We run tethered ROVs offshore and build our own launch gear. We need an active docking latch for the top of the vehicle, so that the A-frame lifts the vehicle and the umbilical doesn't.

1. Working load 3,000 kg. Every unit is proof loaded to twice that and must come through without lasting damage.
2. It must catch our existing steel lifting ring, which slides down the umbilical: bore 156 mm, height 90 mm, flat top, and at the bottom a lead-in of 20 degrees a side, 20 mm long. The ring weighs about 60 N in water and must latch by that weight alone.
3. Umbilicals of 20 to 40 mm run through the latch's axis and mustn't chafe.
4. Release comes from the vehicle, with nothing hanging from the A-frame. There is one on/off hydraulic function: 80 bar, relief at 90, 0.5 l/min, and up to 8 bar in the return line when off. Its hose ends in a G1/4 nut for a 60 degree cone. Release within 2 seconds.
5. With the hydraulics dead it must still latch and hold. Release switched by mistake mustn't drop a vehicle that hangs with 300 kg or more.
6. The deck crew must see that it is latched, without electronics.
7. The vehicle's lifting post is 75 mm across, with two 20 mm cross pins, 64 mm apart, one above the other. The lower pin takes the lift.
8. At most 600 mm high, within a 230 mm circle, and 25 kg.
9. Seawater, silt and knocks from the ring in a swell. Fresh-water rinse after use; wear parts changed with hand tools.
10. Twenty a year, at about €6,000 each in parts and labour. We are a small machine shop: no moulds, patterns or dies for this job, and one fitter assembles it.

# The design

## What the ring and the lift demand

The working load is 3,000 × 9.81 = 29.4 kN, and the proof load 58.8 kN. The ring has a radius of 78 mm, so whatever lies in its path must stay inside that. It arrives with only 60 N, so the catch must give way easily downward and not at all upward.

## How to catch a plain ring

| Choice | Option | At the brief's limits | Result |
|---|---|---|---|
| Catch | Twelve 25 mm balls | 2.45 kN each on a point: about 3,300 MPa | Dents the ring |
| Catch | Two pawls | Pins at 250 MPa, 500 at proof, over duplex's yield of 450 | Fails |
| Catch | Three pawls | Pins at 165 MPa, 330 at proof; a flat ring seats on three points | Chosen |
| Release | Cylinder outside the housing | 3 mm between a 150 mm housing and the ring | No room |
| Release | A cylinder for each pawl | Three sets of seals and a branched line | More to leak |
| Release | One hollow ram round the umbilical | Two seals, one port | Chosen |
| Body | Casting | Needs a pattern | Ruled out |
| Body | Housing bolted to legs | A joint for 58.8 kN inside the ring's path | Loses to one piece |

From the top down come a cone, a neck with the ram's cylinder, a housing with the pawls, two legs, and two plates for the vehicle's pins. The legs stop where the plates can take over. Carrying the body 202 mm further would use 28 kg more of 150 mm bar, so laser-cut plates serve the price.

## Pawls that lock on the body

Each pawl swings on a pin at radius 54. The ring bears under it between 24 and 42 mm from the pin, so I take 33. One third of the load is 9.8 kN.

An ear on the pawl stops against a face in the housing, about 17 mm from the pin along that face. The stop force is 9.8 × 33 / 16.8 = 19 kN. Over 11 × 26 mm that is 66 MPa, and 132 at proof, against 205 for 316 stainless. The face leans 30 degrees out over the ear, so its downward push cancels the ring's lift. That leaves 17 kN on the pin, where an upright face would give 22.

The 20 mm pin sees about 130 N m / 785 mm³ = 165 MPa. In 316 it would pass the working load but not the proof load. Pins and pawls are therefore duplex 2205.

Neither spring nor oil carries the lift. A small torsion spring holds each pawl out with 0.19 N m.

## A ram built outward from the umbilical

The diameters follow from the cable: passage 45, liner 49, spring 50.5 to 67.5, ram bore 69, ram 75 stepping to 78. The step gives π/4 × (78² − 75²) = 360 mm². A 77 mm step would give 1.9 kN at 80 bar, less than the 2.1 kN of spring and seals.

| Axis | Needed | Available |
|---|---|---|
| Ram up, 22 mm | About 60 N at the heels for three pawl springs | 2.88 kN − 1.73 spring − 0.4 seals (estimate) = 0.75 kN |
| Ram down | 8 bar × 360 mm² = 290 N, plus 250 N of seal drag (estimate) | 45.5 N/mm × 16 mm = 730 N, plus its weight |
| Pawl out | Under 0.05 N m for its own weight | 0.19 N m |

A collar on the ram lifts the pawls' heels, 25 mm from the pins, and turns them 51 degrees. Above the collar the ram is waisted, so the ring can fold any pawl while the ram rests. Both seals sit in the body and run on the ram, so the ram is the part that wears, and it can be replaced. At 90 bar its 3 mm wall sees about 120 MPa.

## Down to the vehicle's pins

Four M10 bolts pass through plates and legs. In double shear they see 29.4 kN / (8 × 58 mm²) = 63 MPa. Each 12 mm plate bears on the lower pin over 9 mm between chamfers: 14.7 kN / (20 × 9) = 82 MPa.

## Where the ring knocks

The nose is acetal, with a cone 31.5 degrees from the axis. The ring slides down such a face unless friction exceeds 1.6. Two acetal bumpers stop it below. A 90 mm ring resting there still has its top about 10 mm up the housing, so it can't hook under the rim.

## Pieces

With no tooling allowed, everything is cut from bar, plate or wire.

| Piece | Material | Process, and what it asks |
|---|---|---|
| Body | 316 stainless | Turned, then milled at indexed angles; rounded pocket corners |
| Spring seat | 316 stainless | Turned, drilled, slotted |
| Slider (the ram) | Phosphor bronze | Turned; runs against stainless without galling |
| Nose, liner | Acetal | Turned; nose also drilled and slotted |
| Bumpers | Acetal | Milled from two sides |
| Pawls | Duplex 2205 | Milled from both sides, bored and slotted, tumbled |
| Pawl pins | Duplex 2205 | Turned |
| Lift plates, hose cover | 316 stainless | Laser cut; plates' holes and edges finished by milling |
| Return and pawl springs | 316 spring wire | Coiled |

Bought parts are PTFE-lined bushes, U-cups, wipers, guide bands, circlips, screws, nuts, washers, bonded seals and the hose.

## The hose's way past the ring

A 1/8 inch hose is enough for 360 mm² × 22 mm = 8 cm³ a stroke. Its banjo sits on the neck, and its bolt head ends 66 mm from the axis. The hose runs down through a pocket between two pawls, then in a groove in the rim and leg under a screwed cover. It leaves through one plate's window and ends in the open in a G1/4 male thread with a 60 degree cone.

## Assembly and service

1. Fit the lower guide band, wiper and both U-cups in the body; lower in the ram and its spring.
2. Set the spring seat on top and push it down 3 mm by hand, against 140 N. Its four M6 screws catch by 3 mm, then draw it down 13 mm against the spring, so no press is needed.
3. Fit bleed screw and hose, bleed and pressure test, then fit the cover.
4. Fit pawls, pins and circlips, then liner and nose.
5. Set the rear plate in place and draw the hose out through its window; bolt on both plates, add the bumpers and proof load.

To change seals, take out the pawls first, because their heels trap the collar. Then nose, liner, seat, spring and ram come out upward. Nose and bumper screws need thread locker, as the acetal under them allows little torque.

## Check against the brief

1. **Load:** pins, stop faces, bolts and plates are below yield at proof. I estimate the pawls' peak at 380 MPa then, against 450. But that is with the ring at 33 mm. At 42 mm the pins see 420 MPa and the pawls 480, past yield, so the soles must be relieved beyond 33 mm. Proof load to be tested: the cheek outside each pin hole thins to under 1 mm at its chamfered outer face and may bed in slightly. If it does, the pocket's 2 mm chamfer must shrink there. A sideways pull loads one pawl more than the others, and a snatch of three times the working load would take the pins and the plates' pin holes past yield and the stop faces close to it. The buyer must say what angle and snatch to expect; beyond the proof load, pins and plates must grow.
2. **Latching by weight:** to be tested; I estimate 40 N against 60. The folding heels pass the ram's waist with only 0.1 mm to spare, so they may rub. The waist must come down from 50 to 49 mm, which leaves a 2 mm wall.
3. **Umbilical:** the 45 mm passage is met. The exit is missed as it stands. A 40 mm cable must slant past the upper pin or leave by the free plate window, and its bend radius decides, which we need from the buyer. It would chafe on the ram's 5 mm rounding or the window's 0.8 mm chamfers, so these need wider roundings or a sleeve. The lift plates are 288 mm long, which leaves 96 mm between the legs' ends and that pin, less what the post rises above it. Plates 60 mm shorter would leave 36 mm, less than the cable's own width.
4. **Release:** met on supply and connection. At 15 mm/s it takes 1.5 s and 0.32 l/min. The return against 8 bar is to be tested. The spring's 16 mm of preload leaves 730 − 540 = 190 N and the ram's weight to spare, where 13 mm would leave only 50 N. Those 3 mm take 140 N from the release, and the seat must be pressed down by as much before its screws catch, as longer ones would hit the banjo. At full stroke the wire sees about 510 MPa, just under half its strength, so the spring is coiled long and pressed to 70 mm once, to set to its free 108 mm before it is fitted.
5. **Fail-safe:** met for a steady, centred load, once the ram is home (see 4), but missed in a swell. At 90 bar the heels get at most 3.24 − 0.73 = 2.51 kN. They bear up to 24.5 mm from the pins and a centred ring at least 24, so the ram opens at most 2.6 kN; 300 kg is 2.94 kN. With the ring 3 mm aside and all the load on one pawl, it is 2.51 × 24.5 / 21 = 2.93 kN. Only seal drag is then in reserve, so that case has to be tried with 300 kg. The price is that the crew must slacken the lift before release. A swell that slackens it while release is on can still drop the vehicle. The vehicle's release therefore needs a guarded switch that acts only while held, and a valve that springs back to off. Both have to be settled with the buyer.
6. **Visible:** met. The pawls stand 21 mm out of the housing, over the ring. Nothing reports it remotely.
7. **Vehicle pins:** met; 22 mm lower holes, upper ones 64 above them, gap 76 mm. Equal holes would let the upper pin share the lift, so the upper ones are 24 mm, which frees it by 1 mm.
8. **Size and mass:** size met, mass to be weighed. Height is 589 mm of 600, the hose end reaches 106 mm from the axis, of 115, and the estimate is 24 kg. The plates' windows are 123 mm high; 60 mm less would add 0.6 kg. The 24 kg leave only 1 kg for errors in the estimate, so the first unit goes on the scales.
9. **Environment:** materials and open, rinsable pockets suit it, and hand tools reach the wear parts. The pawls' bushes are pressed in, so on deck a pawl is changed whole. Wear in silt is to be tested. The pin heads stand 1.5 mm outside the housing's round, so a ring pushed sideways can rub them. They must shrink from 25 × 4.5 to 22 × 3 mm, which keeps them inside it.
10. **Volume and price:** no tooling, met. One fitter is enough, as screws press the seat down. Price not costed, so quotes and hours must still be set against €6,000; bar-cut pieces, short legs and laser-cut plates serve it.

The vehicle's switch and valve are the buyer's to fit, and the model that follows doesn't have them. They hold up its release, as do the changes to soles, waist, pin heads and the edges that the cable rubs on, which it lacks too.

design.py (build123d, millimetres) builds the pieces and their assembly, and ends with product, the parts list, where each made piece names the folder of its shop programs. Its other words: bodies: what moves as one, the first standing still; joins: how the copies of a body hold; joints: a tree, each at 0 in the pose drawn; flexible: thin and springy; stops: copies that meet at the end of a range; followers: pushed along until they touch; springs: their two ends; cables: drawn only; order: each copy with the way it comes from, and how far; show: about six seconds of the product at work; stands: false if it is held, hung or bolted down; mounted: what a wall, door or bench holds; hosted: borne by the machine named in part_of; part_of: the larger machine; in_place: wound, tied or threaded where it sits; carries: the load of its use; yearly: how many are made in a year; spec: the ratings, loads, sizes and flows of such a product; drives: what moves each axis; tools: tool points with their payload. Part 1 of 2:

FILE: design.py
"""Active docking bullet for a tethered ROV: 3 t working load, three sprung pawls, one spring-return hydraulic cylinder."""
import functools
from math import acos, asin, atan2, cos, degrees, hypot, pi, radians, sin, tan

from build123d import *


# Body. Its heights, and those of all that it holds, count from the underside of the pawl housing.
BODY_D = 150
HOUSING_H, HOUSING_TOP_R, RIM_R = 101, 5, 3
NECK_D, NECK_H, NECK_FOOT_R, NECK_TOP_R = 96, 36, 5, 3
FLANGE_H = 16
FLANGE_Z = HOUSING_H + NECK_H
BODY_TOP = FLANGE_Z + FLANGE_H
LEG_L, LEG_X, LEG_Y, LEG_CORNER_D = 163, 118, 76, 139
SLOT_W = 54
SLOT_R = 11
LEG_WINDOW_W, LEG_SILL_Z, LEG_WINDOW_R = 32, -76, 6.5
LEG_WINDOW_TOP = -1
PAWL_ANGLES = (210, 330, 90)
FLOOR_Z, ROOF_Z = 14, 85
WINDOW_W, WINDOW_R, WINDOW_CHAMFER = 43, 6, 1.5
CHEEKS_W, CORE_D, POCKET_R, POCKET_CHAMFER = 68, 92, 3, 2
PIVOT_R, PIVOT_Z = 54, 64
LINTEL_R, LINTEL_Z = 50, 81  # inside this radius the window's roof steps down to a solid lintel, on which the folded pawl's heel stops
STOP_LEAN, STOP_OFFSET = 30, 14.5  # the loaded pawl's ear bears on the floor of a pocket in the roof, which leans so far and passes so far behind the pin
EAR_POCKET_W, EAR_POCKET_R, EAR_POCKET_FOOT, EAR_POCKET_TOP = 34, 5.5, 5, 27.2  # measured from the pin, along that floor

# The docking ring belongs to the launch gear. It has a bore of 156, a flat top, and below a lead-in of 20 degrees a side, 20 long, with R3 edges:
# so 40 N fold the pawls, even dry. It is 85 to 95 high, so that it stays on the housing while it rests on the bumpers

# Cylinder: the slider is a hollow ram with a step from rod to piston, and oil between two fixed seals lifts it by that step.
PASSAGE_D = 45
SLIDER_D, SLIDER_FOOT = 64, -44
ROD_D, PISTON_D, STROKE = 75, 78, 22
WORKING_BAR, RELIEF_BAR = 80, 90
RUNNING_PLAY, END_PLAY, LAND_PLAY = 0.05, 0.3, 0.4
MAIN_BORE_D, ROD_BORE_D, PISTON_BORE_D = 64.5, ROD_D + LAND_PLAY, PISTON_D + LAND_PLAY
COLLAR_D, COLLAR_Z, COLLAR_H, WAIST_D, WAIST_R = 69, 43, 5, 50, 2  # the collar rests on a shoulder of the body, and lifts the heels
ROD_Z, STEP_Z, ROD_TOP = 80, 120, 173
LEAD_ANGLE, LEAD_DEPTH = 20, 1  # the ram's three lead-ins start inside the free lips of seals and wipers
LEAD_L, STEP_L = (depth / tan(radians(LEAD_ANGLE)) for depth in (LEAD_DEPTH, (PISTON_D - ROD_D) / 2))
GALLERY_D, GALLERY_Z, GALLERY_H = 80, 122.5, 12  # joins the port and the bleed hole, and keeps their edges off the ram
SPRING_OD, SPRING_WIRE, SPRING_COILS, SPRING_FITTED, SPRING_PRELOAD = 67.5, 8.5, 4.75, 92, 16
SPRING_ROOM_D, SPRING_Z = 69, ROD_TOP + STROKE - SPRING_FITTED  # the spring stands in the ram, on a floor that drains into the cable passage
LINER_D, LINER_FOOT, LINER_COLLAR_D, LINER_COLLAR_H = 49, 109, 60, 3
LINER_ROOM_D, LINER_ROOM_Z = 50.5, LINER_FOOT - STROKE - 1

# Spring seat: a flanged cap that guides, wipes and stops the ram. Once it is pressed down 3 by hand, its screws catch by three turns and draw it down the other 13
SPIGOT_D, SPIGOT_H, SPIGOT_PLAY = 93, 2, 0.12
SEAT_D, SEAT_FLANGE_D, SEAT_FLANGE_T, SEAT_ROOF = 92, 138, 6, 5
SEAT_H = ROD_TOP + STROKE + SEAT_ROOF - BODY_TOP
SEAT_SCREW_CIRCLE, SEAT_SCREW_ANGLE, SEAT_SCREW_D, SEAT_HOLE_D, SEAT_SCREW_L = 108, 45, 6, 6.6, 22
DRAIN_ANGLE, DRAIN_D, DRAIN_SLOT_W, DRAIN_SLOT_R, DRAIN_SLOT_Z = 22.5, 5, 11, 45.5, 16.5  # water leaves the upper wiper by four slots, and runs out under the flange
LINER_L = BODY_TOP + SEAT_H + LINER_COLLAR_H - LINER_FOOT

# Seals and their grooves (U-cups of 4 x 6 section, 4/6 snap-in wipers, 1.5 guide strip)
CUP_DEPTH, CUP_H, CUP_GROOVE_W = 4, 6, 6.3
WIPER_GROOVE_W, WIPER_LIP_H, WIPER_LIP_DEPTH, WIPER_ROOM_H = 4, 2, 3, 4.5
BAND_T, BAND_W, BAND_GROOVE_W = 1.5, 5.5, 5.6
BODY_BAND_Z, ROD_WIPER_Z, ROD_CUP_Z, PISTON_CUP_Z = 4, 107.5, 113.5, 146.5
SEAT_BAND_Z, SEAT_WIPER_Z, SEAT_ROOM_H = 4, 11.5, 25

# Oil port and bleed screw in the back of the neck, and the hose's way down from there
PORT_ANGLE, PORT_Z, PORT_FACE_R, PORT_FACE_D, CHANNEL_W, CHANNEL_FOOT = 40, 127.5, 47, 18, 14, 87
PORT_THREAD_D, PORT_PITCH, PORT_DRILL_D, OIL_WAY_D = 9.728, 0.907, 8.8, 3.5  # G1/8
BANJO_D, BANJO_W, BANJO_SEAL_T, BANJO_BOLT_L, BANJO_NECK_D, BANJO_L = 17, 10, 2, 20, 8, 36
HOSE_D, HOSE_BEND_R, FERRULE_D, FERRULE_L = 8.5, 32, 12, 22  # SAE 100R7, 1/8 inch
HOSE_THREAD_D, HOSE_PITCH, HOSE_THREAD_L, HOSE_HEX, HOSE_HEX_L = 13.157, 1.337, 11, 17, 6  # G1/4 male with a 60 degree cone
HOSE_END_L = FERRULE_L + HOSE_HEX_L + HOSE_THREAD_L
GROOVE_W, GROOVE_DEPTH, GROOVE_X, GROOVE_LEAN = 10.5, 8, 39, 18  # through the lower rim and the back of a leg, into the slot between the legs
GROOVE_TOP, GROOVE_MOUTH_Z, GROOVE_FOOT, HOSE_EXIT_Z = 22, -19, -55, -130
COVER_W, COVER_H, COVER_T, COVER_R, COVER_X, COVER_Z = 28, 44, 2, 3, 42, -24  # guards the hose, and grips it by 0.5
COVER_SCREW_X, COVER_SCREW_PITCH, COVER_SCREW_D, COVER_HOLE_D, COVER_SCREW_L = 6, 24, 5, 5.5, 10
COVER_THREAD_DEPTH, COVER_DRILL_D, COVER_DRILL_DEPTH = 9.5, 4.2, 12
BLEED_ANGLE, BLEED_Z, BLEED_FACE_R, BLEED_FACE_D, BLEED_D, BLEED_L, BLEED_SEAL_T = 90, 130, 47.4, 11.5, 6, 8, 1  # bleed with it uppermost

# Pawl, about its pin: x outward, z up
PAWL_W, PAWL_REACH, PAWL_DROP, PAWL_TIP_H, PAWL_TIP_R, PAWL_SLOPE, PAWL_CHAMFER = 26, 42.5, 20.5, 11, 6, 40, 0.4
HUB_D, HUB_W = 26, 41.5
PAWL_RELEASED, PAWL_FOLD = 51, 55  # at full stroke the pawl clears the ring by 2.5; folded further, its heel lies flat on the lintel
EYE_R, EYE_ROUND, EAR_ROOT_ANGLE, ROOT_R, SOLE_X, BELLY_ANGLE = LINTEL_Z - PIVOT_Z, 13, 121, 5.5, 6, 252
HEEL_L, HEEL_R, HEEL_ANGLE, HEEL_BACK_L, HEEL_TIP_L = 25, 4.5, 206, 12, 28.3  # the knuckle stays on the collar's flat for the whole stroke
HEEL_LAND = 2  # a flat beside the knuckle takes the ram's force while the pawl is loaded
NOTCH_ANGLE, NOTCH_OFFSET, NOTCH_R = 233, 17.2, 3.2  # clears the raised collar's rim
SPRING_SLOT_W, SPRING_SLOT_ANGLE = 11, 75
SPRING_SLOT_STEPS = [(13.3, 12.5), (9.5, 16.5)]  # floor and end of each step, from the pin
PIN_D, PIN_SHANK_L, PIN_SEAT_DEPTH, PIN_PILOT_D, PIN_TAIL_HOLE_D = 20, 63.5, 64, 19.5, 16.5  # the shank bears in both cheeks, and the tail only carries the circlip
PIN_HEAD_D, PIN_HEAD_H, PIN_TAIL_D, PIN_L = 25, 4.5, 16, 74
CLIP_GROOVE_D, CLIP_GROOVE_W, CLIP_T = 15.2, 1.1, 1  # DIN 471, 16 mm shaft
CLIP_GROOVE_Z = CHEEKS_W + END_PLAY
BUSH_D, BUSH_PRESS, BUSH_PLAY, BUSH_L, BUSH_PROUD = 22, 0.05, 0.03, 20, 0.5  # ISO 3547; their outer ends take the side thrust, their inner ends are the spring's arbor
COIL_D, COIL_WIRE, COIL_TURNS, COIL_PITCH, COIL_LEGS, COIL_PRELOAD = 26, 1.8, 4, 2.2, (9, 18), 40  # 0.19 N m at rest; 850 MPa at the fold stop, 60% of the wire's strength

# Nose
NOSE_H, SKIRT_H, CONE_ANGLE, SKIRT_R, NOSE_TOP_R, MOUTH_R = 71, 19, 31.5, 10, 10, 14
NOSE_SCREW_CIRCLE, NOSE_SCREWS, NOSE_BORE_D = 120, 4, 20.5
NOSE_BORE_CHAMFER = 0.9  # takes the feather edge off the counterbores
NOSE_SCREW_D, NOSE_HOLE_D, NOSE_SCREW_L, NOSE_SCREW_SEAT = 10, 11, 30, 13
NOSE_GAP, NOSE_RECESS_D, NOSE_SLOT_W, NOSE_SLOT_H = 0.2, 95.4, 12, 13  # it stands on the seat's flange, with slots over the seat's screws and drains

# Lift plates and bumpers
PLATE_H, PLATE_T, PLATE_TIP_R, PLATE_TOP_R, PLATE_SHOULDER_R, PLATE_CHAMFER = 288, 12, 32, 11, 30, 0.8
LIFT_HOLE_D, UPPER_HOLE_D, LIFT_HOLE_PITCH, LIFT_HOLE_CHAMFER = 22, 24, 64, 1.5  # the wider upper hole leaves the lift to the lower pin
PLATE_WINDOW_W, PLATE_WINDOW_H, PLATE_WINDOW_Z, PLATE_WINDOW_R = 52, 123, 205, 10
LAP = 86
BOLT_D, BOLT_HOLE_D, BOLT_X, BOLT_Z, BOLT_L, WASHER_T = 10, 10.5, 86, 43, 120, 2
BUMPER_W, BUMPER_T, BUMPER_FLAT_H, BUMPER_SLOPE, BUMPER_CORNER_R, BUMPER_EDGE_R = LEG_Y + 2 * PLATE_T, 31, 25, 10, 10, 5
BUMPER_CREASE_R = 10
BUMPER_SCREW_Y, BUMPER_SCREW_Z, BUMPER_BORE_D, BUMPER_BORE_CHAMFER = 43, 56, 16.5, 0.5
BUMPER_SCREW_D, BUMPER_HOLE_D, UPPER_SCREW_L, LOWER_SCREW_L, BUMPER_WASHER_T = 8, 9, 22, 28, 1.6  # DIN 912 lengths
BUMPER_GRIP, BUMPER_THREAD_DEPTH, BUMPER_DRILL_D, BUMPER_DRILL_DEPTH = 9.4, 11.3, 6.8, 13.5  # the drilled ends drain into the bolt holes
BODY_Z = PLATE_H - LAP + LEG_L
LAP_Z = LAP / 2 - LEG_L

# Turned sections: (radius, height), then a rounding's radius, or a chamfer if negative
BODY_OUTSIDE = [(LEG_CORNER_D / 2, -LEG_L), (LEG_CORNER_D / 2, 0), (BODY_D / 2, 0, RIM_R), (BODY_D / 2, HOUSING_H, HOUSING_TOP_R),
                (NECK_D / 2, HOUSING_H, NECK_FOOT_R), (NECK_D / 2, FLANGE_Z, NECK_TOP_R), (BODY_D / 2, FLANGE_Z, RIM_R), (BODY_D / 2, BODY_TOP, -0.5),
                ((SPIGOT_D - SPIGOT_PLAY) / 2, BODY_TOP), ((SPIGOT_D - SPIGOT_PLAY) / 2, BODY_TOP + SPIGOT_H, -0.3)]
BODY_INSIDE = [(PISTON_BORE_D / 2, BODY_TOP + SPIGOT_H, -0.5), (PISTON_BORE_D / 2, ROD_CUP_Z + CUP_H / 2), (ROD_BORE_D / 2, ROD_CUP_Z + CUP_H / 2),
               (ROD_BORE_D / 2, COLLAR_Z), (MAIN_BORE_D / 2, COLLAR_Z, -0.5), (MAIN_BORE_D / 2, -LEG_L, -1)]
NOSE_OUTSIDE = [(BODY_D / 2, NOSE_GAP, -1.5), (BODY_D / 2, SKIRT_H, SKIRT_R), (BODY_D / 2 - (NOSE_H - SKIRT_H) * tan(radians(CONE_ANGLE)), NOSE_H, NOSE_TOP_R)]
NOSE_INSIDE = [(PASSAGE_D / 2, NOSE_H, MOUTH_R), (PASSAGE_D / 2, SEAT_H + LINER_COLLAR_H + END_PLAY, -0.5),
               (LINER_COLLAR_D / 2 + 0.25, SEAT_H + LINER_COLLAR_H + END_PLAY), (LINER_COLLAR_D / 2 + 0.25, SEAT_H + END_PLAY, -0.5),
               (NOSE_RECESS_D / 2, SEAT_H + END_PLAY), (NOSE_RECESS_D / 2, SEAT_FLANGE_T, -1),
               (SEAT_FLANGE_D / 2 + 0.25, SEAT_FLANGE_T), (SEAT_FLANGE_D / 2 + 0.25, NOSE_GAP, -0.5)]
LINER_OUTSIDE = [(LINER_D / 2, 0, -0.6), (LINER_D / 2, LINER_L - LINER_COLLAR_H), (LINER_COLLAR_D / 2, LINER_L - LINER_COLLAR_H, -0.5), (LINER_COLLAR_D / 2, LINER_L, -0.5)]
LINER_INSIDE = [(PASSAGE_D / 2, LINER_L, -0.5), (PASSAGE_D / 2, 0, 1)]
SLEEVE_R, ROD_R, PISTON_R = ((d - RUNNING_PLAY) / 2 for d in (SLIDER_D, ROD_D, PISTON_D))
SLIDER_OUTSIDE = [(SLEEVE_R, SLIDER_FOOT, -1), (SLEEVE_R, COLLAR_Z), (COLLAR_D / 2, COLLAR_Z, -0.3), (COLLAR_D / 2, COLLAR_Z + COLLAR_H, 0.5),
                  (WAIST_D / 2, COLLAR_Z + COLLAR_H, WAIST_R), (WAIST_D / 2, ROD_Z, WAIST_R), (ROD_R - LEAD_DEPTH, ROD_Z), (ROD_R, ROD_Z + LEAD_L, 3),
                  (ROD_R, STEP_Z), (PISTON_R, STEP_Z + STEP_L, 2), (PISTON_R, ROD_TOP - 0.7 * LEAD_L), (PISTON_R - 0.7 * LEAD_DEPTH, ROD_TOP)]
SLIDER_INSIDE = [(SPRING_ROOM_D / 2, ROD_TOP, -0.8), (SPRING_ROOM_D / 2, SPRING_Z, 0.7), (LINER_ROOM_D / 2, SPRING_Z, -0.5), (LINER_ROOM_D / 2, LINER_ROOM_Z),
                 (PASSAGE_D / 2, LINER_ROOM_Z - 3, 3), (PASSAGE_D / 2, SLIDER_FOOT, 5)]
SEAT_OUTSIDE = [(SEAT_FLANGE_D / 2, 0, -0.5), (SEAT_FLANGE_D / 2, SEAT_FLANGE_T, -0.7), (SEAT_D / 2, SEAT_FLANGE_T, 1.5), (SEAT_D / 2, SEAT_H, -1)]
SEAT_INSIDE = [(LINER_D / 2 + 0.15, SEAT_H, -0.8), (LINER_D / 2 + 0.15, SEAT_H - SEAT_ROOF, -0.5), (PISTON_BORE_D / 2, SEAT_H - SEAT_ROOF),
               (PISTON_BORE_D / 2, SPIGOT_H + END_PLAY, -0.5), (SPIGOT_D / 2, SPIGOT_H + END_PLAY), (SPIGOT_D / 2, 0, -0.5)]
PIN_OUTSIDE = [((PIN_TAIL_D - RUNNING_PLAY) / 2, -PIN_L, -1), ((PIN_TAIL_D - RUNNING_PLAY) / 2, -PIN_SHANK_L), ((PIN_D - RUNNING_PLAY) / 2, -PIN_SHANK_L, -1),
               ((PIN_D - RUNNING_PLAY) / 2, 0), (PIN_HEAD_D / 2, 0), (PIN_HEAD_D / 2, PIN_HEAD_H, -0.7)]

# Grooves: (diameter of the floor, diameter of the mouth, from height, width)
BODY_BAND_GROOVE = (SLIDER_D + 2 * BAND_T, MAIN_BORE_D, BODY_BAND_Z, BAND_GROOVE_W)
CYLINDER_GROOVES = {"upper seal": (PISTON_D + 2 * CUP_DEPTH, PISTON_BORE_D, PISTON_CUP_Z, CUP_GROOVE_W),
                    "oil gallery": (GALLERY_D, PISTON_BORE_D, GALLERY_Z, GALLERY_H),
                    "lower seal": (ROD_D + 2 * CUP_DEPTH, ROD_BORE_D, ROD_CUP_Z, CUP_GROOVE_W),
                    "wiper": (ROD_D + 2 * CUP_DEPTH, ROD_BORE_D, ROD_WIPER_Z, WIPER_GROOVE_W),
                    "wiper's lip": (ROD_D + 2 * WIPER_LIP_DEPTH, ROD_BORE_D, ROD_WIPER_Z - WIPER_ROOM_H, WIPER_ROOM_H)}
SEAT_GROOVES = {"guide band": (PISTON_D + 2 * BAND_T, PISTON_BORE_D, SEAT_BAND_Z, BAND_GROOVE_W),
                "wiper": (PISTON_D + 2 * CUP_DEPTH, PISTON_BORE_D, SEAT_WIPER_Z, WIPER_GROOVE_W),
                "wiper's lip": (PISTON_D + 2 * WIPER_LIP_DEPTH, PISTON_BORE_D, SEAT_WIPER_Z + WIPER_GROOVE_W, SEAT_ROOM_H)}
PIN_GROOVE = (CLIP_GROOVE_D, PIN_TAIL_D, -CLIP_GROOVE_Z - CLIP_GROOVE_W, CLIP_GROOVE_W)


def polar(radius, angle, about=(0, 0)):
    return about[0] + radius * cos(radians(angle)), about[1] + radius * sin(radians(angle))


def touch_angle(point, radius, side):
    """The angle at which a line from the point touches a circle about the origin."""
    return degrees(atan2(point[1], point[0]) + side * acos(radius / hypot(*point)))


def flank(angle, point):
    """The line through the point that faces that way, as (angle, distance from the origin)."""
    return angle, point[0] * cos(radians(angle)) + point[1] * sin(radians(angle))


def meet(first, second):
    """The corner between two such lines."""
    turn = radians(second[0] - first[0])
    return polar((second[1] - first[1] * cos(turn)) / sin(turn), first[0] + 90, polar(first[1], first[0]))


def groove_x(z):
    """The middle of the hose's groove at that height."""
    return GROOVE_X + z * tan(radians(GROOVE_LEAN))


# Flat outlines. The pawl's runs from the sole over finger, ear and eye to the heel, and back by the notch.
KNUCKLE = polar(HEEL_L, HEEL_ANGLE)
BACK, STOP = flank(90 - PAWL_SLOPE, (PAWL_REACH, PAWL_TIP_H - PAWL_DROP)), (180 - STOP_LEAN, STOP_OFFSET)
EAR_ROOT, HEEL_BACK, NOTCH = (EAR_ROOT_ANGLE, EYE_R), (90 + PAWL_FOLD, EYE_R), (NOTCH_ANGLE, NOTCH_OFFSET)
LAND, THROAT = (flank(angle, polar(HEEL_R, angle, KNUCKLE)) for angle in (270, NOTCH_ANGLE + 90))
PAWL_OUTLINE = [(SOLE_X, -PAWL_DROP), (PAWL_REACH, -PAWL_DROP, 1), (PAWL_REACH, PAWL_TIP_H - PAWL_DROP, PAWL_TIP_R), (*meet(BACK, STOP), -0.5),
                (*meet(STOP, EAR_ROOT), ROOT_R), (*meet(EAR_ROOT, HEEL_BACK), EYE_ROUND), (*meet(HEEL_BACK, (180 + PAWL_FOLD, HEEL_BACK_L)), ROOT_R),
                (*polar(HEEL_TIP_L, HEEL_ANGLE), 2), (KNUCKLE[0] - HEEL_LAND, KNUCKLE[1] - HEEL_R, 0.5), (*meet(LAND, THROAT), HEEL_R),
                (*meet(THROAT, NOTCH), NOTCH_R), (*meet(NOTCH, flank(BELLY_ANGLE, (SOLE_X, -PAWL_DROP))), EYE_ROUND)]
SHOULDER_Z = PLATE_TIP_R + LIFT_HOLE_PITCH
TAPER_ANGLE = touch_angle((LEG_X / 2, LIFT_HOLE_PITCH), PLATE_TIP_R, -1)
PLATE_OUTLINE = [(0, PLATE_TIP_R + PLATE_TIP_R / sin(radians(TAPER_ANGLE)), PLATE_TIP_R), (LEG_X / 2, SHOULDER_Z, PLATE_SHOULDER_R), (LEG_X / 2, PLATE_H, PLATE_TOP_R),
                 (-LEG_X / 2, PLATE_H, PLATE_TOP_R), (-LEG_X / 2, SHOULDER_Z, PLATE_SHOULDER_R)]
LIFT_HOLES = [(0, PLATE_TIP_R), (0, SHOULDER_Z)]
BOLTS = [(x * BOLT_X / 2, z * BOLT_Z / 2) for x in (-1, 1) for z in (1, -1)]
UPPER_SCREWS, LOWER_SCREWS = ([(y * BUMPER_SCREW_Y / 2, z * BUMPER_SCREW_Z / 2) for y in (-1, 1)] for z in (1, -1))
BUMPER_SCREWS = UPPER_SCREWS + LOWER_SCREWS
UPPER_SEAT, LOWER_SEAT = (length - BUMPER_GRIP - BUMPER_WASHER_T for length in (UPPER_SCREW_L, LOWER_SCREW_L))
BUMPER_SEATS = [(*screw, UPPER_SEAT) for screw in UPPER_SCREWS] + [(*screw, LOWER_SEAT) for screw in LOWER_SCREWS]
NOSE_HOLES = [polar(NOSE_SCREW_CIRCLE / 2, k * 360 / NOSE_SCREWS) for k in range(NOSE_SCREWS)]
SEAT_SCREW_ANGLES, DRAIN_ANGLES = ([first + k * 360 / NOSE_SCREWS for k in range(NOSE_SCREWS)] for first in (SEAT_SCREW_ANGLE, DRAIN_ANGLE))
SEAT_HOLES, DRAINS = ([polar(SEAT_SCREW_CIRCLE / 2, angle) for angle in angles] for angles in (SEAT_SCREW_ANGLES, DRAIN_ANGLES))
GROOVE_RUNS = [[(groove_x(z), z) for z in (GROOVE_TOP, GROOVE_FOOT)], [(groove_x(z), GROOVE_MOUTH_Z) for z in (GROOVE_MOUTH_Z, GROOVE_FOOT)]]
COVER_HOLES = [(-COVER_SCREW_X, z * COVER_SCREW_PITCH / 2) for z in (1, -1)]
CREASE = BUMPER_FLAT_H - LAP / 2
POCKET_ANGLES = [angle + 180 for angle in PAWL_ANGLES]
POCKET_HALF_W = BODY_D / 2 * sin(pi / len(PAWL_ANGLES) - asin(CHEEKS_W / BODY_D))
PIN_AXES = [Rot(0, 0, angle) * Pos(PIVOT_R, 0, PIVOT_Z) * Rot(90, 0, 0) for angle in PAWL_ANGLES]

# The pawl spring hangs on the bushes. Its short leg bears on the floor of the pawl's slot and its long one under the lintel;
# until the pawl is fitted, that one too rests on the floor, 3 degrees further open.
COIL_SAG = (COIL_D - COIL_WIRE - BUSH_D - BUSH_PRESS) / 2
COIL_CENTRE = polar(-COIL_SAG, SPRING_SLOT_ANGLE)
LEG_REACHES, LEG_LEADS = [hypot(COIL_D / 2, leg) for leg in COIL_LEGS], [degrees(atan2(leg, COIL_D / 2)) for leg in COIL_LEGS]
COIL_START = SPRING_SLOT_ANGLE + LEG_LEADS[0] - degrees(acos((SPRING_SLOT_STEPS[0][0] + COIL_SAG - COIL_WIRE / 2) / LEG_REACHES[0]))
COIL_END = 90 + degrees(acos((LINTEL_Z - PIVOT_Z - COIL_CENTRE[1] - COIL_WIRE / 2) / LEG_REACHES[1])) - LEG_LEADS[1]
COIL_WRAP = 360 * COIL_TURNS + COIL_END - COIL_START
COIL_W = COIL_PITCH * COIL_WRAP / 360
COIL_TIPS = [(*polar(LEG_REACHES[0], COIL_START - LEG_LEADS[0], COIL_CENTRE), -COIL_W / 2), (*polar(LEG_REACHES[1], COIL_END + LEG_LEADS[1], COIL_CENTRE), COIL_W / 2)]

UP = (Align.CENTER, Align.CENTER, Align.MIN)
DOWN = (Align.CENTER, Align.CENTER, Align.MAX)


def outline(corners, plane=Plane.XZ):
    """A sketch through the corners; a corner's third figure rounds it, or chamfers it if negative."""
    with BuildSketch(plane) as sketch:
        Polygon(*[corner[:2] for corner in corners], align=None)
        for u, v, *edge in corners:
            if edge:
                vertex = sketch.vertices().sort_by_distance((u, v, 0))[0]
                fillet(vertex, edge[0]) if edge[0] > 0 else chamfer(vertex, -edge[0])
    return sketch.sketch


def groove(floor_d, mouth_d, z, width):
    """A groove's section, carried past its mouth."""
    mouth = mouth_d / 2 + (0.5 if mouth_d > floor_d else -0.5)
    return outline([(floor_d / 2, z), (mouth, z), (mouth, z + width), (floor_d / 2, z + width)])


def facing(angle, radius, z=0):
    """A plane that looks outward at that angle round the bullet, with its y upward."""
    return Plane((*polar(radius, angle), z), x_dir=(*polar(1, angle + 90), 0), z_dir=(*polar(1, angle), 0))


@functools.cache
def pocket():
    """The room between the cheeks of two pawls, opening toward +X."""
    half = 180 / len(PAWL_ANGLES)
    apex = (CHEEKS_W / 2 / sin(radians(half)), 0)
    with BuildPart() as room:
        with BuildSketch(Plane.XY.offset(FLOOR_Z)):
            Polygon(apex, polar(BODY_D, -half, apex), polar(BODY_D, half, apex), align=None)
            Circle(CORE_D / 2, mode=Mode.SUBTRACT)
        extrude(amount=ROOF_Z - FLOOR_Z)
        fillet([edge for edge in room.edges() if edge.bounding_box().min.X < CORE_D], POCKET_R)
    return room.part


def rims(body, angles, width):
    """The edges where the openings at those angles break through the housing's round face."""
    spots = lambda edge: [facing(angle, 0).to_local_coords(edge @ 0.5) for angle in angles]
    return [edge for edge in body.edges() if all(abs(hypot((edge @ t).X, (edge @ t).Y) - BODY_D / 2) < 0.01 for t in (0, 0.5, 1))
            and any(spot.Z > 0 and abs(spot.X) < width / 2 + 1 and FLOOR_Z - 1 < spot.Y < ROOF_Z + 1 for spot in spots(edge))]


@functools.cache
def make_body():
    with BuildPart() as body:
        revolve(outline(BODY_OUTSIDE + BODY_INSIDE), Axis.Z)
        for size in (BODY_BAND_GROOVE, *CYLINDER_GROOVES.values()):
            revolve(groove(*size), Axis.Z, mode=Mode.SUBTRACT)
        # Pawl windows, each with a lintel behind the pawl's ear, and the pockets between them
        for angle in PAWL_ANGLES:
            for radius, top in ((LINTEL_R, ROOF_Z), (0, LINTEL_Z)):
                with BuildSketch(facing(angle, radius, (FLOOR_Z + top) / 2)):
                    RectangleRounded(WINDOW_W, top - FLOOR_Z, WINDOW_R)
                extrude(amount=BODY_D / 2, mode=Mode.SUBTRACT)
        for angle in POCKET_ANGLES:
            add(pocket(), rotation=(0, 0, angle), mode=Mode.SUBTRACT)
        chamfer(rims(body, PAWL_ANGLES, WINDOW_W), WINDOW_CHAMFER)
        chamfer(rims(body, POCKET_ANGLES, 2 * POCKET_HALF_W), POCKET_CHAMFER)
        # Pockets for the ears, and the stepped holes for the pins
        for angle in PAWL_ANGLES:
            with BuildSketch(Plane(facing(angle, PIVOT_R, PIVOT_Z).location * Rot(STOP_LEAN, 0, 0)).offset(-STOP_OFFSET)):
                with Locations((0, (EAR_POCKET_FOOT + EAR_POCKET_TOP) / 2)):
                    RectangleRounded(EAR_POCKET_W, EAR_POCKET_TOP - EAR_POCKET_FOOT, EAR_POCKET_R)
            extrude(amount=BODY_D / 2, mode=Mode.SUBTRACT)
        with Locations(*[pivot * Pos(0, 0, CHEEKS_W / 2) for pivot in PIN_AXES]):
            CounterSinkHole(PIN_D / 2, PIN_D / 2 + 0.3, PIN_SEAT_DEPTH, 90)
            Hole(PIN_PILOT_D / 2, PIN_SEAT_DEPTH + 0.5)
            Hole(PIN_TAIL_HOLE_D / 2, CHEEKS_W)
        # Legs
        with BuildSketch():
            Circle(BODY_D / 2)
            Rectangle(LEG_X, LEG_Y, mode=Mode.SUBTRACT)
        extrude(amount=-LEG_L, mode=Mode.SUBTRACT)
        with BuildSketch(Plane.XZ):
            RectangleRounded(SLOT_W, 2 * LEG_L, SLOT_R, align=(Align.CENTER, Align.MAX))
        extrude(amount=LEG_Y, both=True, mode=Mode.SUBTRACT)
        with BuildSketch(facing(0, 0, (LEG_SILL_Z + LEG_WINDOW_TOP) / 2)):
            RectangleRounded(LEG_WINDOW_W, LEG_WINDOW_TOP - LEG_SILL_Z, LEG_WINDOW_R)
        extrude(amount=LEG_X, both=True, mode=Mode.SUBTRACT)
        with Locations(facing(90, LEG_Y / 2, LAP_Z)), Locations(*BOLTS):
            CounterSinkHole(BOLT_HOLE_D / 2, BOLT_HOLE_D / 2 + 0.5, LEG_Y, 90)
        with Locations(facing(0, LEG_X / 2, LAP_Z), facing(180, LEG_X / 2, LAP_Z)), Locations(*BUMPER_SCREWS):
            Hole(BUMPER_SCREW_D / 2, BUMPER_THREAD_DEPTH)
            Hole(BUMPER_DRILL_D / 2, BUMPER_DRILL_DEPTH)
        for holes, d in ((NOSE_HOLES, NOSE_SCREW_D), (SEAT_HOLES, SEAT_SCREW_D), (DRAINS, DRAIN_D)):
            with Locations((0, 0, BODY_TOP)), Locations(*holes):
                Hole(d / 2, FLANGE_H + NECK_TOP_R)
        # Oil port, with a channel through the upper rim that keeps the banjo from turning, and bleed screw
        with BuildSketch(facing(PORT_ANGLE, PORT_FACE_R, PORT_Z)):
            Circle(PORT_FACE_D / 2)
            SlotCenterPoint((0, (CHANNEL_FOOT - PORT_Z) / 2), (0, 0), CHANNEL_W)
        extrude(amount=BODY_D / 2, mode=Mode.SUBTRACT)
        with Locations(facing(PORT_ANGLE, PORT_FACE_R, PORT_Z)):
            Hole(PORT_THREAD_D / 2, PORT_FACE_R - ROD_D / 2)
        with Locations(facing(BLEED_ANGLE, NECK_D / 2 + NECK_TOP_R, BLEED_Z)):
            CounterBoreHole(BLEED_D / 2, BLEED_FACE_D / 2, NECK_D / 2 + NECK_TOP_R - BLEED_FACE_R, NECK_D / 2 + NECK_TOP_R - ROD_D / 2)
        # Groove for the hose, and the holes for its cover
        with BuildSketch(Plane.XZ.offset(GROOVE_DEPTH - LEG_Y / 2)):
            for start, end in GROOVE_RUNS:
                SlotCenterPoint((Vector(start) + Vector(end)) / 2, end, GROOVE_W)
        extrude(amount=-BODY_D / 2, mode=Mode.SUBTRACT)
        with Locations(facing(90, LEG_Y / 2, COVER_Z)), Locations((-COVER_X, 0)), Locations(*COVER_HOLES):
            Hole(COVER_SCREW_D / 2, COVER_THREAD_DEPTH)
            Hole(COVER_DRILL_D / 2, COVER_DRILL_DEPTH)
    return body.part


def make_nose():
    with BuildPart() as nose:
        revolve(outline(NOSE_OUTSIDE + NOSE_INSIDE, Plane.XZ.rotated((0, 0, 180 / NOSE_SCREWS))), Axis.Z)
        with Locations((0, 0, NOSE_H)), Locations(*NOSE_HOLES):
            CounterBoreHole(NOSE_HOLE_D / 2, NOSE_BORE_D / 2, NOSE_H - NOSE_SCREW_SEAT)
        chamfer([wire.edges() for wire in nose.faces().filter_by(GeomType.CONE).sort_by(SortBy.AREA)[-1].inner_wires()], NOSE_BORE_CHAMFER)
        with BuildSketch(Plane.XY.offset(NOSE_SLOT_H)):
            for x, y in SEAT_HOLES + DRAINS:
                SlotCenterPoint((0.85 * x, 0.85 * y), (x, y), NOSE_SLOT_W)
        extrude(amount=-NOSE_SLOT_H, mode=Mode.SUBTRACT)
    return nose.part


def make_liner():
    with BuildPart() as liner:
        revolve(outline(LINER_OUTSIDE + LINER_INSIDE), Axis.Z)
    return liner.part


def make_slider():
    """At the body's heights."""
    with BuildPart() as slider:
        revolve(outline(SLIDER_OUTSIDE + SLIDER_INSIDE), Axis.Z)
    return slider.part


def make_spring_seat():
    with BuildPart() as seat:
        revolve(outline(SEAT_OUTSIDE + SEAT_INSIDE), Axis.Z)
        for size in SEAT_GROOVES.values():
            revolve(groove(*size), Axis.Z, mode=Mode.SUBTRACT)
        for holes, d in ((NOSE_HOLES, NOSE_HOLE_D), (SEAT_HOLES, SEAT_HOLE_D), (DRAINS, SEAT_HOLE_D)):
            with Locations(*holes):
                Hole(d / 2)
        with BuildSketch(Plane.XY.offset(DRAIN_SLOT_Z)):
            for angle in DRAIN_ANGLES:
                SlotCenterPoint(polar(SEAT_SCREW_CIRCLE / 2, angle), polar(DRAIN_SLOT_R, angle), DRAIN_SLOT_W)
        extrude(amount=SEAT_H, mode=Mode.SUBTRACT)
    return seat.part


def make_return_spring():
    with BuildPart() as spring:
        Cylinder(SPRING_OD / 2, SPRING_FITTED, align=UP)
        Hole(SPRING_OD / 2 - SPRING_WIRE)
    return spring.part


def make_pawl():
    """Flat in XY, with its pin along Z."""
    with BuildPart() as pawl:
        extrude(outline(PAWL_OUTLINE, Plane.XY), amount=PAWL_W / 2, both=True)
        chamfer([edge for edge in pawl.faces().filter_by(Axis.Z).edges() if edge.center().X > EYE_R], PAWL_CHAMFER)
        Cylinder(HUB_D / 2, HUB_W)
        for floor, end in SPRING_SLOT_STEPS:
            with BuildSketch(facing(SPRING_SLOT_ANGLE, floor)):
                with Locations((-end, 0)):
                    SlotOverall(2 * PAWL_REACH, SPRING_SLOT_W, align=(Align.MIN, Align.CENTER))
            extrude(amount=-PAWL_REACH, mode=Mode.SUBTRACT)
        with Locations(Pos(0, 0, HUB_W / 2), Location((0, 0, -HUB_W / 2), (180, 0, 0))):
            CounterSinkHole(BUSH_D / 2, BUSH_D / 2 + 0.5, HUB_W / 2, 90)
    return pawl.part


def make_pawl_pin():
    with BuildPart() as pin:
        revolve(outline([(0, -PIN_L), *PIN_OUTSIDE, (0, PIN_HEAD_H)]), Axis.Z)
        revolve(groove(*PIN_GROOVE), Axis.Z, mode=Mode.SUBTRACT)
    return pin.part


def make_pawl_spring():
    with BuildPart() as spring:
        with BuildLine() as path:
            coil = Edge.make_helix(COIL_PITCH, COIL_W, COIL_D / 2).rotate(Axis.Z, COIL_START).translate((*COIL_CENTRE, -COIL_W / 2))
            first = Line(COIL_TIPS[0], coil @ 0)
            add(coil)
            Line(coil @ 1, COIL_TIPS[1])
        with BuildSketch(Plane(first @ 0, z_dir=first % 0)):
            Circle(COIL_WIRE / 2)
        sweep(path=path.wire(), is_frenet=True)
    return spring.part


def make_lift_plate():
    """Flat in XY, with its tip at the origin."""
    with BuildPart() as plate:
        with BuildSketch():
            add(outline(PLATE_OUTLINE, Plane.XY))
            with Locations((0, PLATE_WINDOW_Z)):
                RectangleRounded(PLATE_WINDOW_W, PLATE_WINDOW_H, PLATE_WINDOW_R, mode=Mode.SUBTRACT)
        extrude(amount=PLATE_T)
        chamfer(plate.faces().filter_by(Axis.Z).edges(), PLATE_CHAMFER)
        for hole, d in zip(LIFT_HOLES, (LIFT_HOLE_D, UPPER_HOLE_D)):
            with Locations(hole):
                Hole(d / 2)
        chamfer([edge for edge in plate.edges().filter_by(GeomType.CIRCLE) if edge.is_closed], LIFT_HOLE_CHAMFER)
        with Locations((0, PLATE_H - LAP / 2)), Locations(*BOLTS):
            Hole(BOLT_HOLE_D / 2)
    return plate.part


def make_bumper():
    """Its back on XY; it thins toward +Y."""
    with BuildPart() as bumper:
        with BuildSketch():
            RectangleRounded(BUMPER_W, LAP, BUMPER_CORNER_R)
        extrude(amount=BUMPER_T)
        split(bisect_by=Plane((0, CREASE, BUMPER_T), z_dir=(0, *polar(1, 90 - BUMPER_SLOPE))), keep=Keep.BOTTOM)
        fillet(bumper.edges().sort_by_distance((0, CREASE, BUMPER_T))[0], BUMPER_CREASE_R)
        front = [face for face in bumper.faces() if face.normal_at().Z > 0.5]
        fillet([edge for face in front for edge in face.edges() if abs(edge.center().X) > 1 or abs(edge.center().Y) > LAP / 2 - 1], BUMPER_EDGE_R)
        for screws, seat in ((UPPER_SCREWS, UPPER_SEAT), (LOWER_SCREWS, LOWER_SEAT)):
            with Locations((0, 0, BUMPER_T)), Locations(*screws):
                CounterBoreHole(BUMPER_HOLE_D / 2, BUMPER_BORE_D / 2, BUMPER_T - seat)
        chamfer([edge for edge in bumper.edges() if edge.is_closed and edge.center().Z > LOWER_SEAT + 1], BUMPER_BORE_CHAMFER)
    return bumper.part


def make_hose_cover():
    with BuildPart() as cover:
        with BuildSketch():
            RectangleRounded(COVER_W, COVER_H, COVER_R)
        extrude(amount=COVER_T)
        with Locations(*COVER_HOLES):
            Hole(COVER_HOLE_D / 2)
    return cover.part


# Bought parts

def cap_screw(d, length):
    """ISO 4762."""
    head, key = {5: (8.5, 4), 6: (10, 5), 8: (13, 6), 10: (16, 8)}[d]
    with BuildPart() as screw:
        revolve(outline([(0, -length), (d / 2, -length, -0.6), (d / 2, 0), (head / 2, 0), (head / 2, d, -d / 10), (0, d)]), Axis.Z)
        with BuildSketch(Plane.XY.offset(d)):
            RegularPolygon(key / 2, 6, major_radius=False)
        extrude(amount=-0.55 * d, mode=Mode.SUBTRACT)
    return screw.part


def make_pawl_bush():
    """From its outer end toward -Z."""
    bore, outside = (PIN_D + BUSH_PLAY) / 2, (BUSH_D + BUSH_PRESS) / 2
    with BuildPart() as bush:
        revolve(outline([(outside, -BUSH_L, -0.4), (outside, 0), (bore, 0, -0.3), (bore, -BUSH_L, -0.3)]), Axis.Z)
    return bush.part


def washer(bore, outside, thickness):
    with BuildPart() as ring:
        Cylinder(outside / 2, thickness, align=UP)
        Hole(bore / 2)
    return ring.part


def make_locknut():
    """DIN 985 M10."""
    with BuildPart() as nut:
        with BuildSketch():
            RegularPolygon(17 / 2, 6, major_radius=False)
        extrude(amount=10)
        revolve(outline([(BOLT_D / 2, 0), (8.3, 0), (10, 1), (10, 6.5), (8.2, 7.5), (8.2, 10, 1.5), (BOLT_D / 2, 10)]), Axis.Z, mode=Mode.INTERSECT)
    return nut.part


def make_circlip():
    """DIN 471 16 x 1, its lugs toward -Y."""
    with BuildPart() as clip:
        with BuildSketch():
            with Locations((0, 0.5)):
                Circle(9.3)
            with Locations((0, -8.8)):
                RectangleRounded(8.6, 5, 1.5)
                Rectangle(1.4, 6, mode=Mode.SUBTRACT)
            Circle(CLIP_GROOVE_D / 2, mode=Mode.SUBTRACT)
            with Locations((-2.5, -9.3), (2.5, -9.3)):
                Circle(1.7 / 2, mode=Mode.SUBTRACT)
        extrude(amount=CLIP_T)
    return clip.part


def u_cup(bore):
    """Its lips toward +Z, drawn free: they spread wider than the groove is deep."""
    inner, outer, spread = bore / 2, bore / 2 + CUP_DEPTH, 0.4
    with BuildPart() as cup:
        revolve(outline([(inner + 0.1, 0), (outer - 0.1, 0), (outer - 0.1, CUP_H / 2), (outer + spread, CUP_H - 0.7), (outer - 0.8, CUP_H),
                         (inner + CUP_DEPTH / 2, CUP_H / 2), (inner + 0.8, CUP_H), (inner - spread, CUP_H - 0.7), (inner + 0.1, CUP_H / 2)]), Axis.Z)
    return cup.part


def wiper(bore):
    """Its lip toward -Z."""
    rod, lip, back = bore / 2, bore / 2 + WIPER_LIP_DEPTH, bore / 2 + CUP_DEPTH
    with BuildPart() as ring:
        revolve(outline([(rod - 0.4, -WIPER_LIP_H), (rod + 0.4, -WIPER_LIP_H), (lip, -1), (lip, 0), (back, 0), (back, WIPER_GROOVE_W - 0.2),
                         (rod + 0.5, WIPER_GROOVE_W - 0.2), (rod + 0.5, 0)]), Axis.Z)
    return ring.part


def guide_band(bore):
    with BuildPart() as band:
        revolve(outline([(bore / 2, 0), (bore / 2 + BAND_T, 0), (bore / 2 + BAND_T, BAND_W), (bore / 2, BAND_W)]), Axis.Z, 357)
    return band.part


def make_banjo():
    """Its eye along Z, its ferrule toward -Y."""
    with BuildPart() as banjo:
        Cylinder(BANJO_D / 2, BANJO_W, align=UP)
        with Locations(Plane((0, -BANJO_L, BANJO_W / 2), z_dir=(0, -1, 0))):
            Cylinder(BANJO_NECK_D / 2, BANJO_L, align=DOWN)
            Cylinder(FERRULE_D / 2, FERRULE_L, align=DOWN)
            Hole(OIL_WAY_D / 2, BANJO_L)
        Hole(5)
        with Locations((0, 0, BANJO_W / 2)):
            Cylinder(6.5, 6, mode=Mode.SUBTRACT)
    return banjo.part


def make_hose_end():
    """From the mouth of its ferrule along Z."""
    with BuildPart() as end:
        Cylinder(FERRULE_D / 2, FERRULE_L, align=UP)
        with BuildSketch(Plane.XY.offset(FERRULE_L)):
            RegularPolygon(HOSE_HEX / 2, 6, major_radius=False)
        extrude(amount=HOSE_HEX_L)
        with Locations((0, 0, HOSE_END_L)):
            Cylinder(HOSE_THREAD_D / 2, HOSE_THREAD_L, align=DOWN)
            CounterSinkHole(OIL_WAY_D / 2, 5.2, HOSE_END_L, 60)
    return end.part


def make_banjo_bolt():
    cross = BANJO_SEAL_T + BANJO_W / 2
    with BuildPart() as bolt:
        revolve(outline([(OIL_WAY_D / 2, -BANJO_BOLT_L), (PORT_THREAD_D / 2, -BANJO_BOLT_L, -0.6), (PORT_THREAD_D / 2, 0), (8, 0), (8, 5, -0.6), (0, 5),
                         (0, 3 - cross), (OIL_WAY_D / 2, 3 - cross)]), Axis.Z)
        with Locations(Location((0, 0, -cross), (90, 0, 0))):
            Hole(3.5 / 2)
        with BuildSketch(Plane.XY.offset(5)):
            RegularPolygon(5 / 2, 6, major_radius=False)
        extrude(amount=-4, mode=Mode.SUBTRACT)
    return bolt.part


# Places
BODY = Pos(0, 0, BODY_Z)
PIVOTS = [BODY * axis for axis in PIN_AXES]
SEAT = BODY * Pos(0, 0, BODY_TOP)
PORT = BODY * facing(PORT_ANGLE, PORT_FACE_R, PORT_Z).location
BANJO = PORT * Pos(0, 0, BANJO_SEAL_T)
BLEED = BODY * facing(BLEED_ANGLE, BLEED_FACE_R, BLEED_Z).location
COVER = BODY * facing(90, LEG_Y / 2, COVER_Z).location * Pos(-COVER_X, 0)
HOSE_X, HOSE_Y = PLATE_WINDOW_W / 2 - PLATE_WINDOW_R, LEG_Y / 2 - GROOVE_DEPTH / 2
HOSE_BEND = BODY * Pos(HOSE_X, HOSE_Y - 1, HOSE_EXIT_Z + HOSE_BEND_R)
HOSE_END = HOSE_BEND * Pos(0, HOSE_BEND_R, -HOSE_BEND_R) * Rot(-90, 0, 0)
BUMPERS = [BODY * facing(angle, LEG_X / 2, LAP_Z).location for angle in (180, 0)]
NUT_SEATS, HEAD_SEATS = ([BODY * facing(angle, BUMPER_W / 2, LAP_Z).location * Pos(side * x, z) for x, z in BOLTS] for angle, side in ((270, 1), (90, -1)))
FLIP = Rot(180, 0, 0)

if __name__ == "__main__":
    pawl, pin, bush, pawl_spring, circlip = make_pawl(), make_pawl_pin(), make_pawl_bush(), make_pawl_spring(), make_circlip()
    plate, bumper, locknut, bolt_washer = make_lift_plate(), make_bumper(), make_locknut(), washer(BOLT_HOLE_D, 20, WASHER_T)
    bolt, nose_screw = cap_screw(BOLT_D, BOLT_L), cap_screw(NOSE_SCREW_D, NOSE_SCREW_L)
    upper_screw, lower_screw = cap_screw(BUMPER_SCREW_D, UPPER_SCREW_L), cap_screw(BUMPER_SCREW_D, LOWER_SCREW_L)
    seat_screw, cover_screw = cap_screw(SEAT_SCREW_D, SEAT_SCREW_L), cap_screw(COVER_SCREW_D, COVER_SCREW_L)
    port_seal, bumper_washer = washer(PORT_THREAD_D, 15.9, BANJO_SEAL_T), washer(8.4, 16, BUMPER_WASHER_T)

    assembly = Compound(children=[
        BODY * make_body(),  # Body-1
        SEAT * make_nose(),  # Nose-1
        *[SEAT * Pos(x, y, NOSE_SCREW_SEAT) * bolt_washer for x, y in NOSE_HOLES],  # Nose washer
        *[SEAT * Pos(x, y, NOSE_SCREW_SEAT + WASHER_T) * nose_screw for x, y in NOSE_HOLES],  # Nose screw
        BODY * Pos(0, 0, LINER_FOOT) * make_liner(),  # Liner-1
        BODY * make_slider(),  # Slider-1
        BODY * Pos(0, 0, BODY_BAND_Z) * guide_band(SLIDER_D),  # Slider band-1
        BODY * Pos(0, 0, ROD_WIPER_Z) * wiper(ROD_D),  # Wiper-1
        BODY * Pos(0, 0, ROD_CUP_Z) * u_cup(ROD_D),  # Rod seal-1
        BODY * Pos(0, 0, PISTON_CUP_Z + CUP_GROOVE_W) * FLIP * u_cup(PISTON_D),  # Piston seal-1
        SEAT * Pos(0, 0, SEAT_BAND_Z) * guide_band(PISTON_D),  # Piston band-1
        SEAT * Pos(0, 0, SEAT_WIPER_Z + WIPER_GROOVE_W) * FLIP * wiper(PISTON_D),  # Piston wiper-1
        BODY * Pos(0, 0, SPRING_Z) * make_return_spring(),  # Return spring-1
        SEAT * make_spring_seat(),  # Spring seat-1
        *[SEAT * Pos(x, y, SEAT_FLANGE_T) * seat_screw for x, y in SEAT_HOLES],  # Seat screw
        BANJO * make_banjo(),  # Banjo-1
        BANJO * Pos(0, 0, BANJO_W + BANJO_SEAL_T) * make_banjo_bolt(),  # Banjo bolt-1
        *[PORT * Pos(0, 0, z) * port_seal for z in (0, BANJO_SEAL_T + BANJO_W)],  # Port seal
        HOSE_END * make_hose_end(),  # Hose end-1
        COVER * make_hose_cover(),  # Hose cover-1
        *[COVER * Pos(x, z, COVER_T) * cover_screw for x, z in COVER_HOLES],  # Cover screw
        BLEED * washer(BLEED_D, 11, BLEED_SEAL_T),  # Bleed seal-1
        BLEED * Pos(0, 0, BLEED_SEAL_T) * cap_screw(BLEED_D, BLEED_L),  # Bleed screw-1
        *[pivot * pawl for pivot in PIVOTS],  # Pawl
        *[pivot * turn * Pos(0, 0, HUB_W / 2 + BUSH_PROUD) * bush for pivot in PIVOTS for turn in (Rot(0, 0, 0), FLIP)],  # Pawl bush
        *[pivot * pawl_spring for pivot in PIVOTS],  # Pawl spring
        *[pivot * Pos(0, 0, CHEEKS_W / 2) * pin for pivot in PIVOTS],  # Pawl pin
        *[pivot * Pos(0, 0, CHEEKS_W / 2 - CLIP_GROOVE_Z - CLIP_GROOVE_W) * circlip for pivot in PIVOTS],  # Circlip
        *[facing(angle, LEG_Y / 2).location * plate for angle in (270, 90)],  # Lift plate
        *[seat * Pos(0, 0, WASHER_T) * bolt for seat in HEAD_SEATS],  # Plate bolt
        *[seat * bolt_washer for seat in HEAD_SEATS + NUT_SEATS],  # Washer
        *[seat * Pos(0, 0, WASHER_T) * locknut for seat in NUT_SEATS],  # Locknut
        *[place * bumper for place in BUMPERS],  # Bumper
        *[place * Pos(*seat) * bumper_washer for place in BUMPERS for seat in BUMPER_SEATS],  # Bumper washer
        *[place * Pos(y, z, UPPER_SEAT + BUMPER_WASHER_T) * upper_screw for place in BUMPERS for y, z in UPPER_SCREWS],  # Upper bumper screw
        *[place * Pos(y, z, LOWER_SEAT + BUMPER_WASHER_T) * lower_screw for place in BUMPERS for y, z in LOWER_SCREWS],  # Lower bumper screw
    ])


def at(place, *point):
    return list((place * Pos(*point)).position)


def way(place, *direction):
    return list((place * Pos(*direction)).position - place.position)


def copies(name, first, last):
    return [f"{name}-{k}" for k in range(first, last + 1)]


def thread(male, d, pitch, start, end):
    return {"male": male, "d": d, "pitch": pitch, "from": list(start), "to": list(end)}


def made(name, material, finish, **more):
    return {name: {"folder": name.lower().replace(" ", "_"), "material": material, "finish": finish, **more}}


def pawl_steps(k, pivot):
    """The bushes make the wound spring captive. The pawl then goes in low, rises with its ear into the roof's pocket, and slides back onto its stop."""
    bushes = copies("Pawl bush", 2 * k - 1, 2 * k)
    return [{"group": f"pawl {k}", "steps": [
                {"put": [f"Pawl-{k}"]},
                {"put": [f"Pawl spring-{k}"], "from": way(pivot, *polar(-1, SPRING_SLOT_ANGLE), 0), "travel": 40},
                {"put": bushes[:1], "from": way(pivot, 0, 0, 1), "travel": 25},
                {"put": bushes[1:], "from": way(pivot, 0, 0, -1), "travel": 25}]},
            {"put": [f"@pawl {k}"], "path": [way(pivot, 6, 0, 0), way(pivot, 0, -7, 0), way(pivot, 50, 0, 0)]},
            {"put": [f"Pawl pin-{k}"], "from": way(pivot, 0, 0, 1), "travel": 80},
            {"put": [f"Circlip-{k}"], "from": way(pivot, 0, 0, -1), "travel": 10}]


STAINLESS, BRONZE, ACETAL = "stainless steel 316", "phosphor bronze", "acetal (POM)"
SPRING_STEEL, SHEAR_MODULUS = STAINLESS, 68000  # hard-drawn spring wire, EN 10270-3 1.4401, passivated
DUPLEX_GRADE, DUPLEX = "duplex 2205", STAINLESS
WORKING_LOAD = 29400
PISTON_AREA = pi / 4 * (PISTON_D ** 2 - ROD_D ** 2)
SPRING_RATE = SHEAR_MODULUS * SPRING_WIRE ** 4 / (8 * (SPRING_OD - SPRING_WIRE) ** 3 * SPRING_COILS)
SPRING_FORCE = SPRING_RATE * (SPRING_PRELOAD + STROKE)  # 1730 N and 510 MPa at full stroke, 730 N at rest
SEAL_DRAG = 400  # at working pressure; 250 N when vented
PAWLS = list(enumerate(PIVOTS, 1))
TOP, BOTTOM, PORT_WAY, GROOVE_WAY = [0, 0, 1], [0, 0, -1], way(PORT, 0, 0, 1), [-sin(radians(GROOVE_LEAN)), 0, -cos(radians(GROOVE_LEAN))]
HOSE = "hose assembly SAE 100R7 1/8 inch, 210 bar, crimped G1/8 banjo eye to G1/4 male, 316"

product = {
    "name": "ROV active docking latch",
    "yearly": 20,
    "pieces": {
        **made("Body", STAINLESS, "stainless steel"),
        **made("Nose", ACETAL, "black plastic"),
        **made("Liner", ACETAL, "black plastic"),
        **made("Slider", BRONZE, "#8a7a30 bronze"),
        **made("Return spring", SPRING_STEEL, "stainless steel"),
        **made("Spring seat", STAINLESS, "stainless steel"),
        **made("Pawl", DUPLEX, "stainless steel"),
        **made("Pawl spring", SPRING_STEEL, "stainless steel"),
        **made("Pawl pin", DUPLEX, "stainless steel"),
        **made("Lift plate", STAINLESS, "stainless steel"),
        **made("Bumper", ACETAL, "#c41e26 plastic"),
        **made("Hose cover", STAINLESS, "stainless steel"),
        "Pawl bush": {"bought": "wrapped plain bush ISO 3547 20 x 22 x 20, bronze-backed, PTFE-lined", "material": BRONZE, "finish": "bronze", "grams": 10},
        # Screws and washers are A4; their "paint" is a PTFE coat
        "Nose screw": {"bought": f"ISO4762 M{NOSE_SCREW_D}x{NOSE_SCREW_L}", "material": STAINLESS, "finish": "stainless steel"},
        "Nose washer": {"bought": f"ISO7089 M{NOSE_SCREW_D}", "material": STAINLESS, "finish": "stainless steel"},
        "Bumper washer": {"bought": f"ISO7089 M{BUMPER_SCREW_D}", "material": STAINLESS, "finish": "#303030 paint"},
        "Upper bumper screw": {"bought": f"ISO4762 M{BUMPER_SCREW_D}x{UPPER_SCREW_L}", "material": STAINLESS, "finish": "#303030 paint"},
        "Lower bumper screw": {"bought": f"ISO4762 M{BUMPER_SCREW_D}x{LOWER_SCREW_L}", "material": STAINLESS, "finish": "#303030 paint"},
        "Plate bolt": {"bought": f"ISO4762 M{BOLT_D}x{BOLT_L}", "material": STAINLESS, "finish": "#404040 paint"},
        "Washer": {"bought": f"ISO7089 M{BOLT_D}", "material": STAINLESS, "finish": "#2f6fc0 paint"},
        "Locknut": {"bought": "DIN 985 M10 nylon-insert nut, A4, PTFE coated", "material": STAINLESS, "finish": "#2f6fc0 paint", "grams": 11,
                    "threads": [thread(False, BOLT_D, 1.5, (0, 0, 0), (0, 0, 10))]},
        "Circlip": {"bought": "DIN 471 circlip 16 x 1, spring-hard 316", "material": SPRING_STEEL, "finish": "stainless steel", "grams": 0.7, "flexible": True},
        "Seat screw": {"bought": f"ISO4762 M{SEAT_SCREW_D}x{SEAT_SCREW_L}", "material": STAINLESS, "finish": "#303030 paint"},
        "Cover screw": {"bought": f"ISO4762 M{COVER_SCREW_D}x{COVER_SCREW_L}", "material": STAINLESS, "finish": "stainless steel"},
        "Bleed screw": {"bought": f"ISO4762 M{BLEED_D}x{BLEED_L}", "material": STAINLESS, "finish": "stainless steel"},
        "Bleed seal": {"bought": "bonded seal washer M6, 316 and NBR", "material": STAINLESS, "finish": "stainless steel", "grams": 0.4},
        "Port seal": {"bought": "bonded seal washer G1/8, 316 and NBR", "material": STAINLESS, "finish": "stainless steel", "grams": 1.5},
        "Banjo": {"bought": HOSE, "material": STAINLESS, "finish": "stainless steel", "grams": 28},
        # The ROV's line screws onto the hose's free end, in the open
        "Hose end": {"bought": HOSE, "material": STAINLESS, "finish": "stainless steel", "grams": 35, "hosted": True,
                     "threads": [thread(True, HOSE_THREAD_D, HOSE_PITCH, (0, 0, HOSE_END_L), (0, 0, HOSE_END_L - HOSE_THREAD_L))]},
        "Banjo bolt": {"bought": "banjo bolt G1/8 with hexagon socket, 316", "material": STAINLESS, "finish": "stainless steel", "grams": 17,
                       "threads": [thread(True, PORT_THREAD_D, PORT_PITCH, (0, 0, -BANJO_BOLT_L), (0, 0, -BANJO_W))]},
        "Rod seal": {"bought": "U-cup rod seal 75 x 83 x 6, NBR 90", "material": "rubber NBR", "finish": "black rubber", "grams": 6},
        "Piston seal": {"bought": "U-cup rod seal 78 x 86 x 6, NBR 90", "material": "rubber NBR", "finish": "black rubber", "grams": 6},
        "Wiper": {"bought": "rod wiper 75 x 83 x 4/6, NBR", "material": "rubber NBR", "finish": "black rubber", "grams": 5},
        "Piston wiper": {"bought": "rod wiper 78 x 86 x 4/6, NBR", "material": "rubber NBR", "finish": "black rubber", "grams": 5},
        "Slider band": {"bought": "split guide band 64 x 67 x 5.6, bronze-filled PTFE", "material": "PTFE", "finish": "brown plastic", "grams": 5, "flexible": True},
        "Piston band": {"bought": "split guide band 78 x 81 x 5.6, bronze-filled PTFE", "material": "PTFE", "finish": "brown plastic", "grams": 6, "flexible": True},
    },
    "bodies": {
        "frame": ["Body-1"],
        "piston": ["Slider-1"],
        **{f"pawl {k}": [f"Pawl-{k}", *copies("Pawl bush", 2 * k - 1, 2 * k)] for k, _ in PAWLS},
    },
    # Nose and bumper screws also have thread locker, as the acetal under them bears only 6 and 3 N m; it isn't listed as a join
    "joins": [[bush, f"Pawl-{k}", "press"] for k, _ in PAWLS for bush in copies("Pawl bush", 2 * k - 1, 2 * k)],
    "joints": [
        {"name": "release", "type": "slide", "on": "frame", "moves": "piston", "at": at(BODY, 0, 0, STEP_Z), "axis": TOP, "range": [0, STROKE]},
        *[{"name": f"pawl {k}", "type": "hinge", "on": "frame", "moves": f"pawl {k}", "at": at(pivot, 0, 0, 0), "axis": way(pivot, 0, 0, -1), "range": [0, PAWL_FOLD]} for k, pivot in PAWLS],
    ],
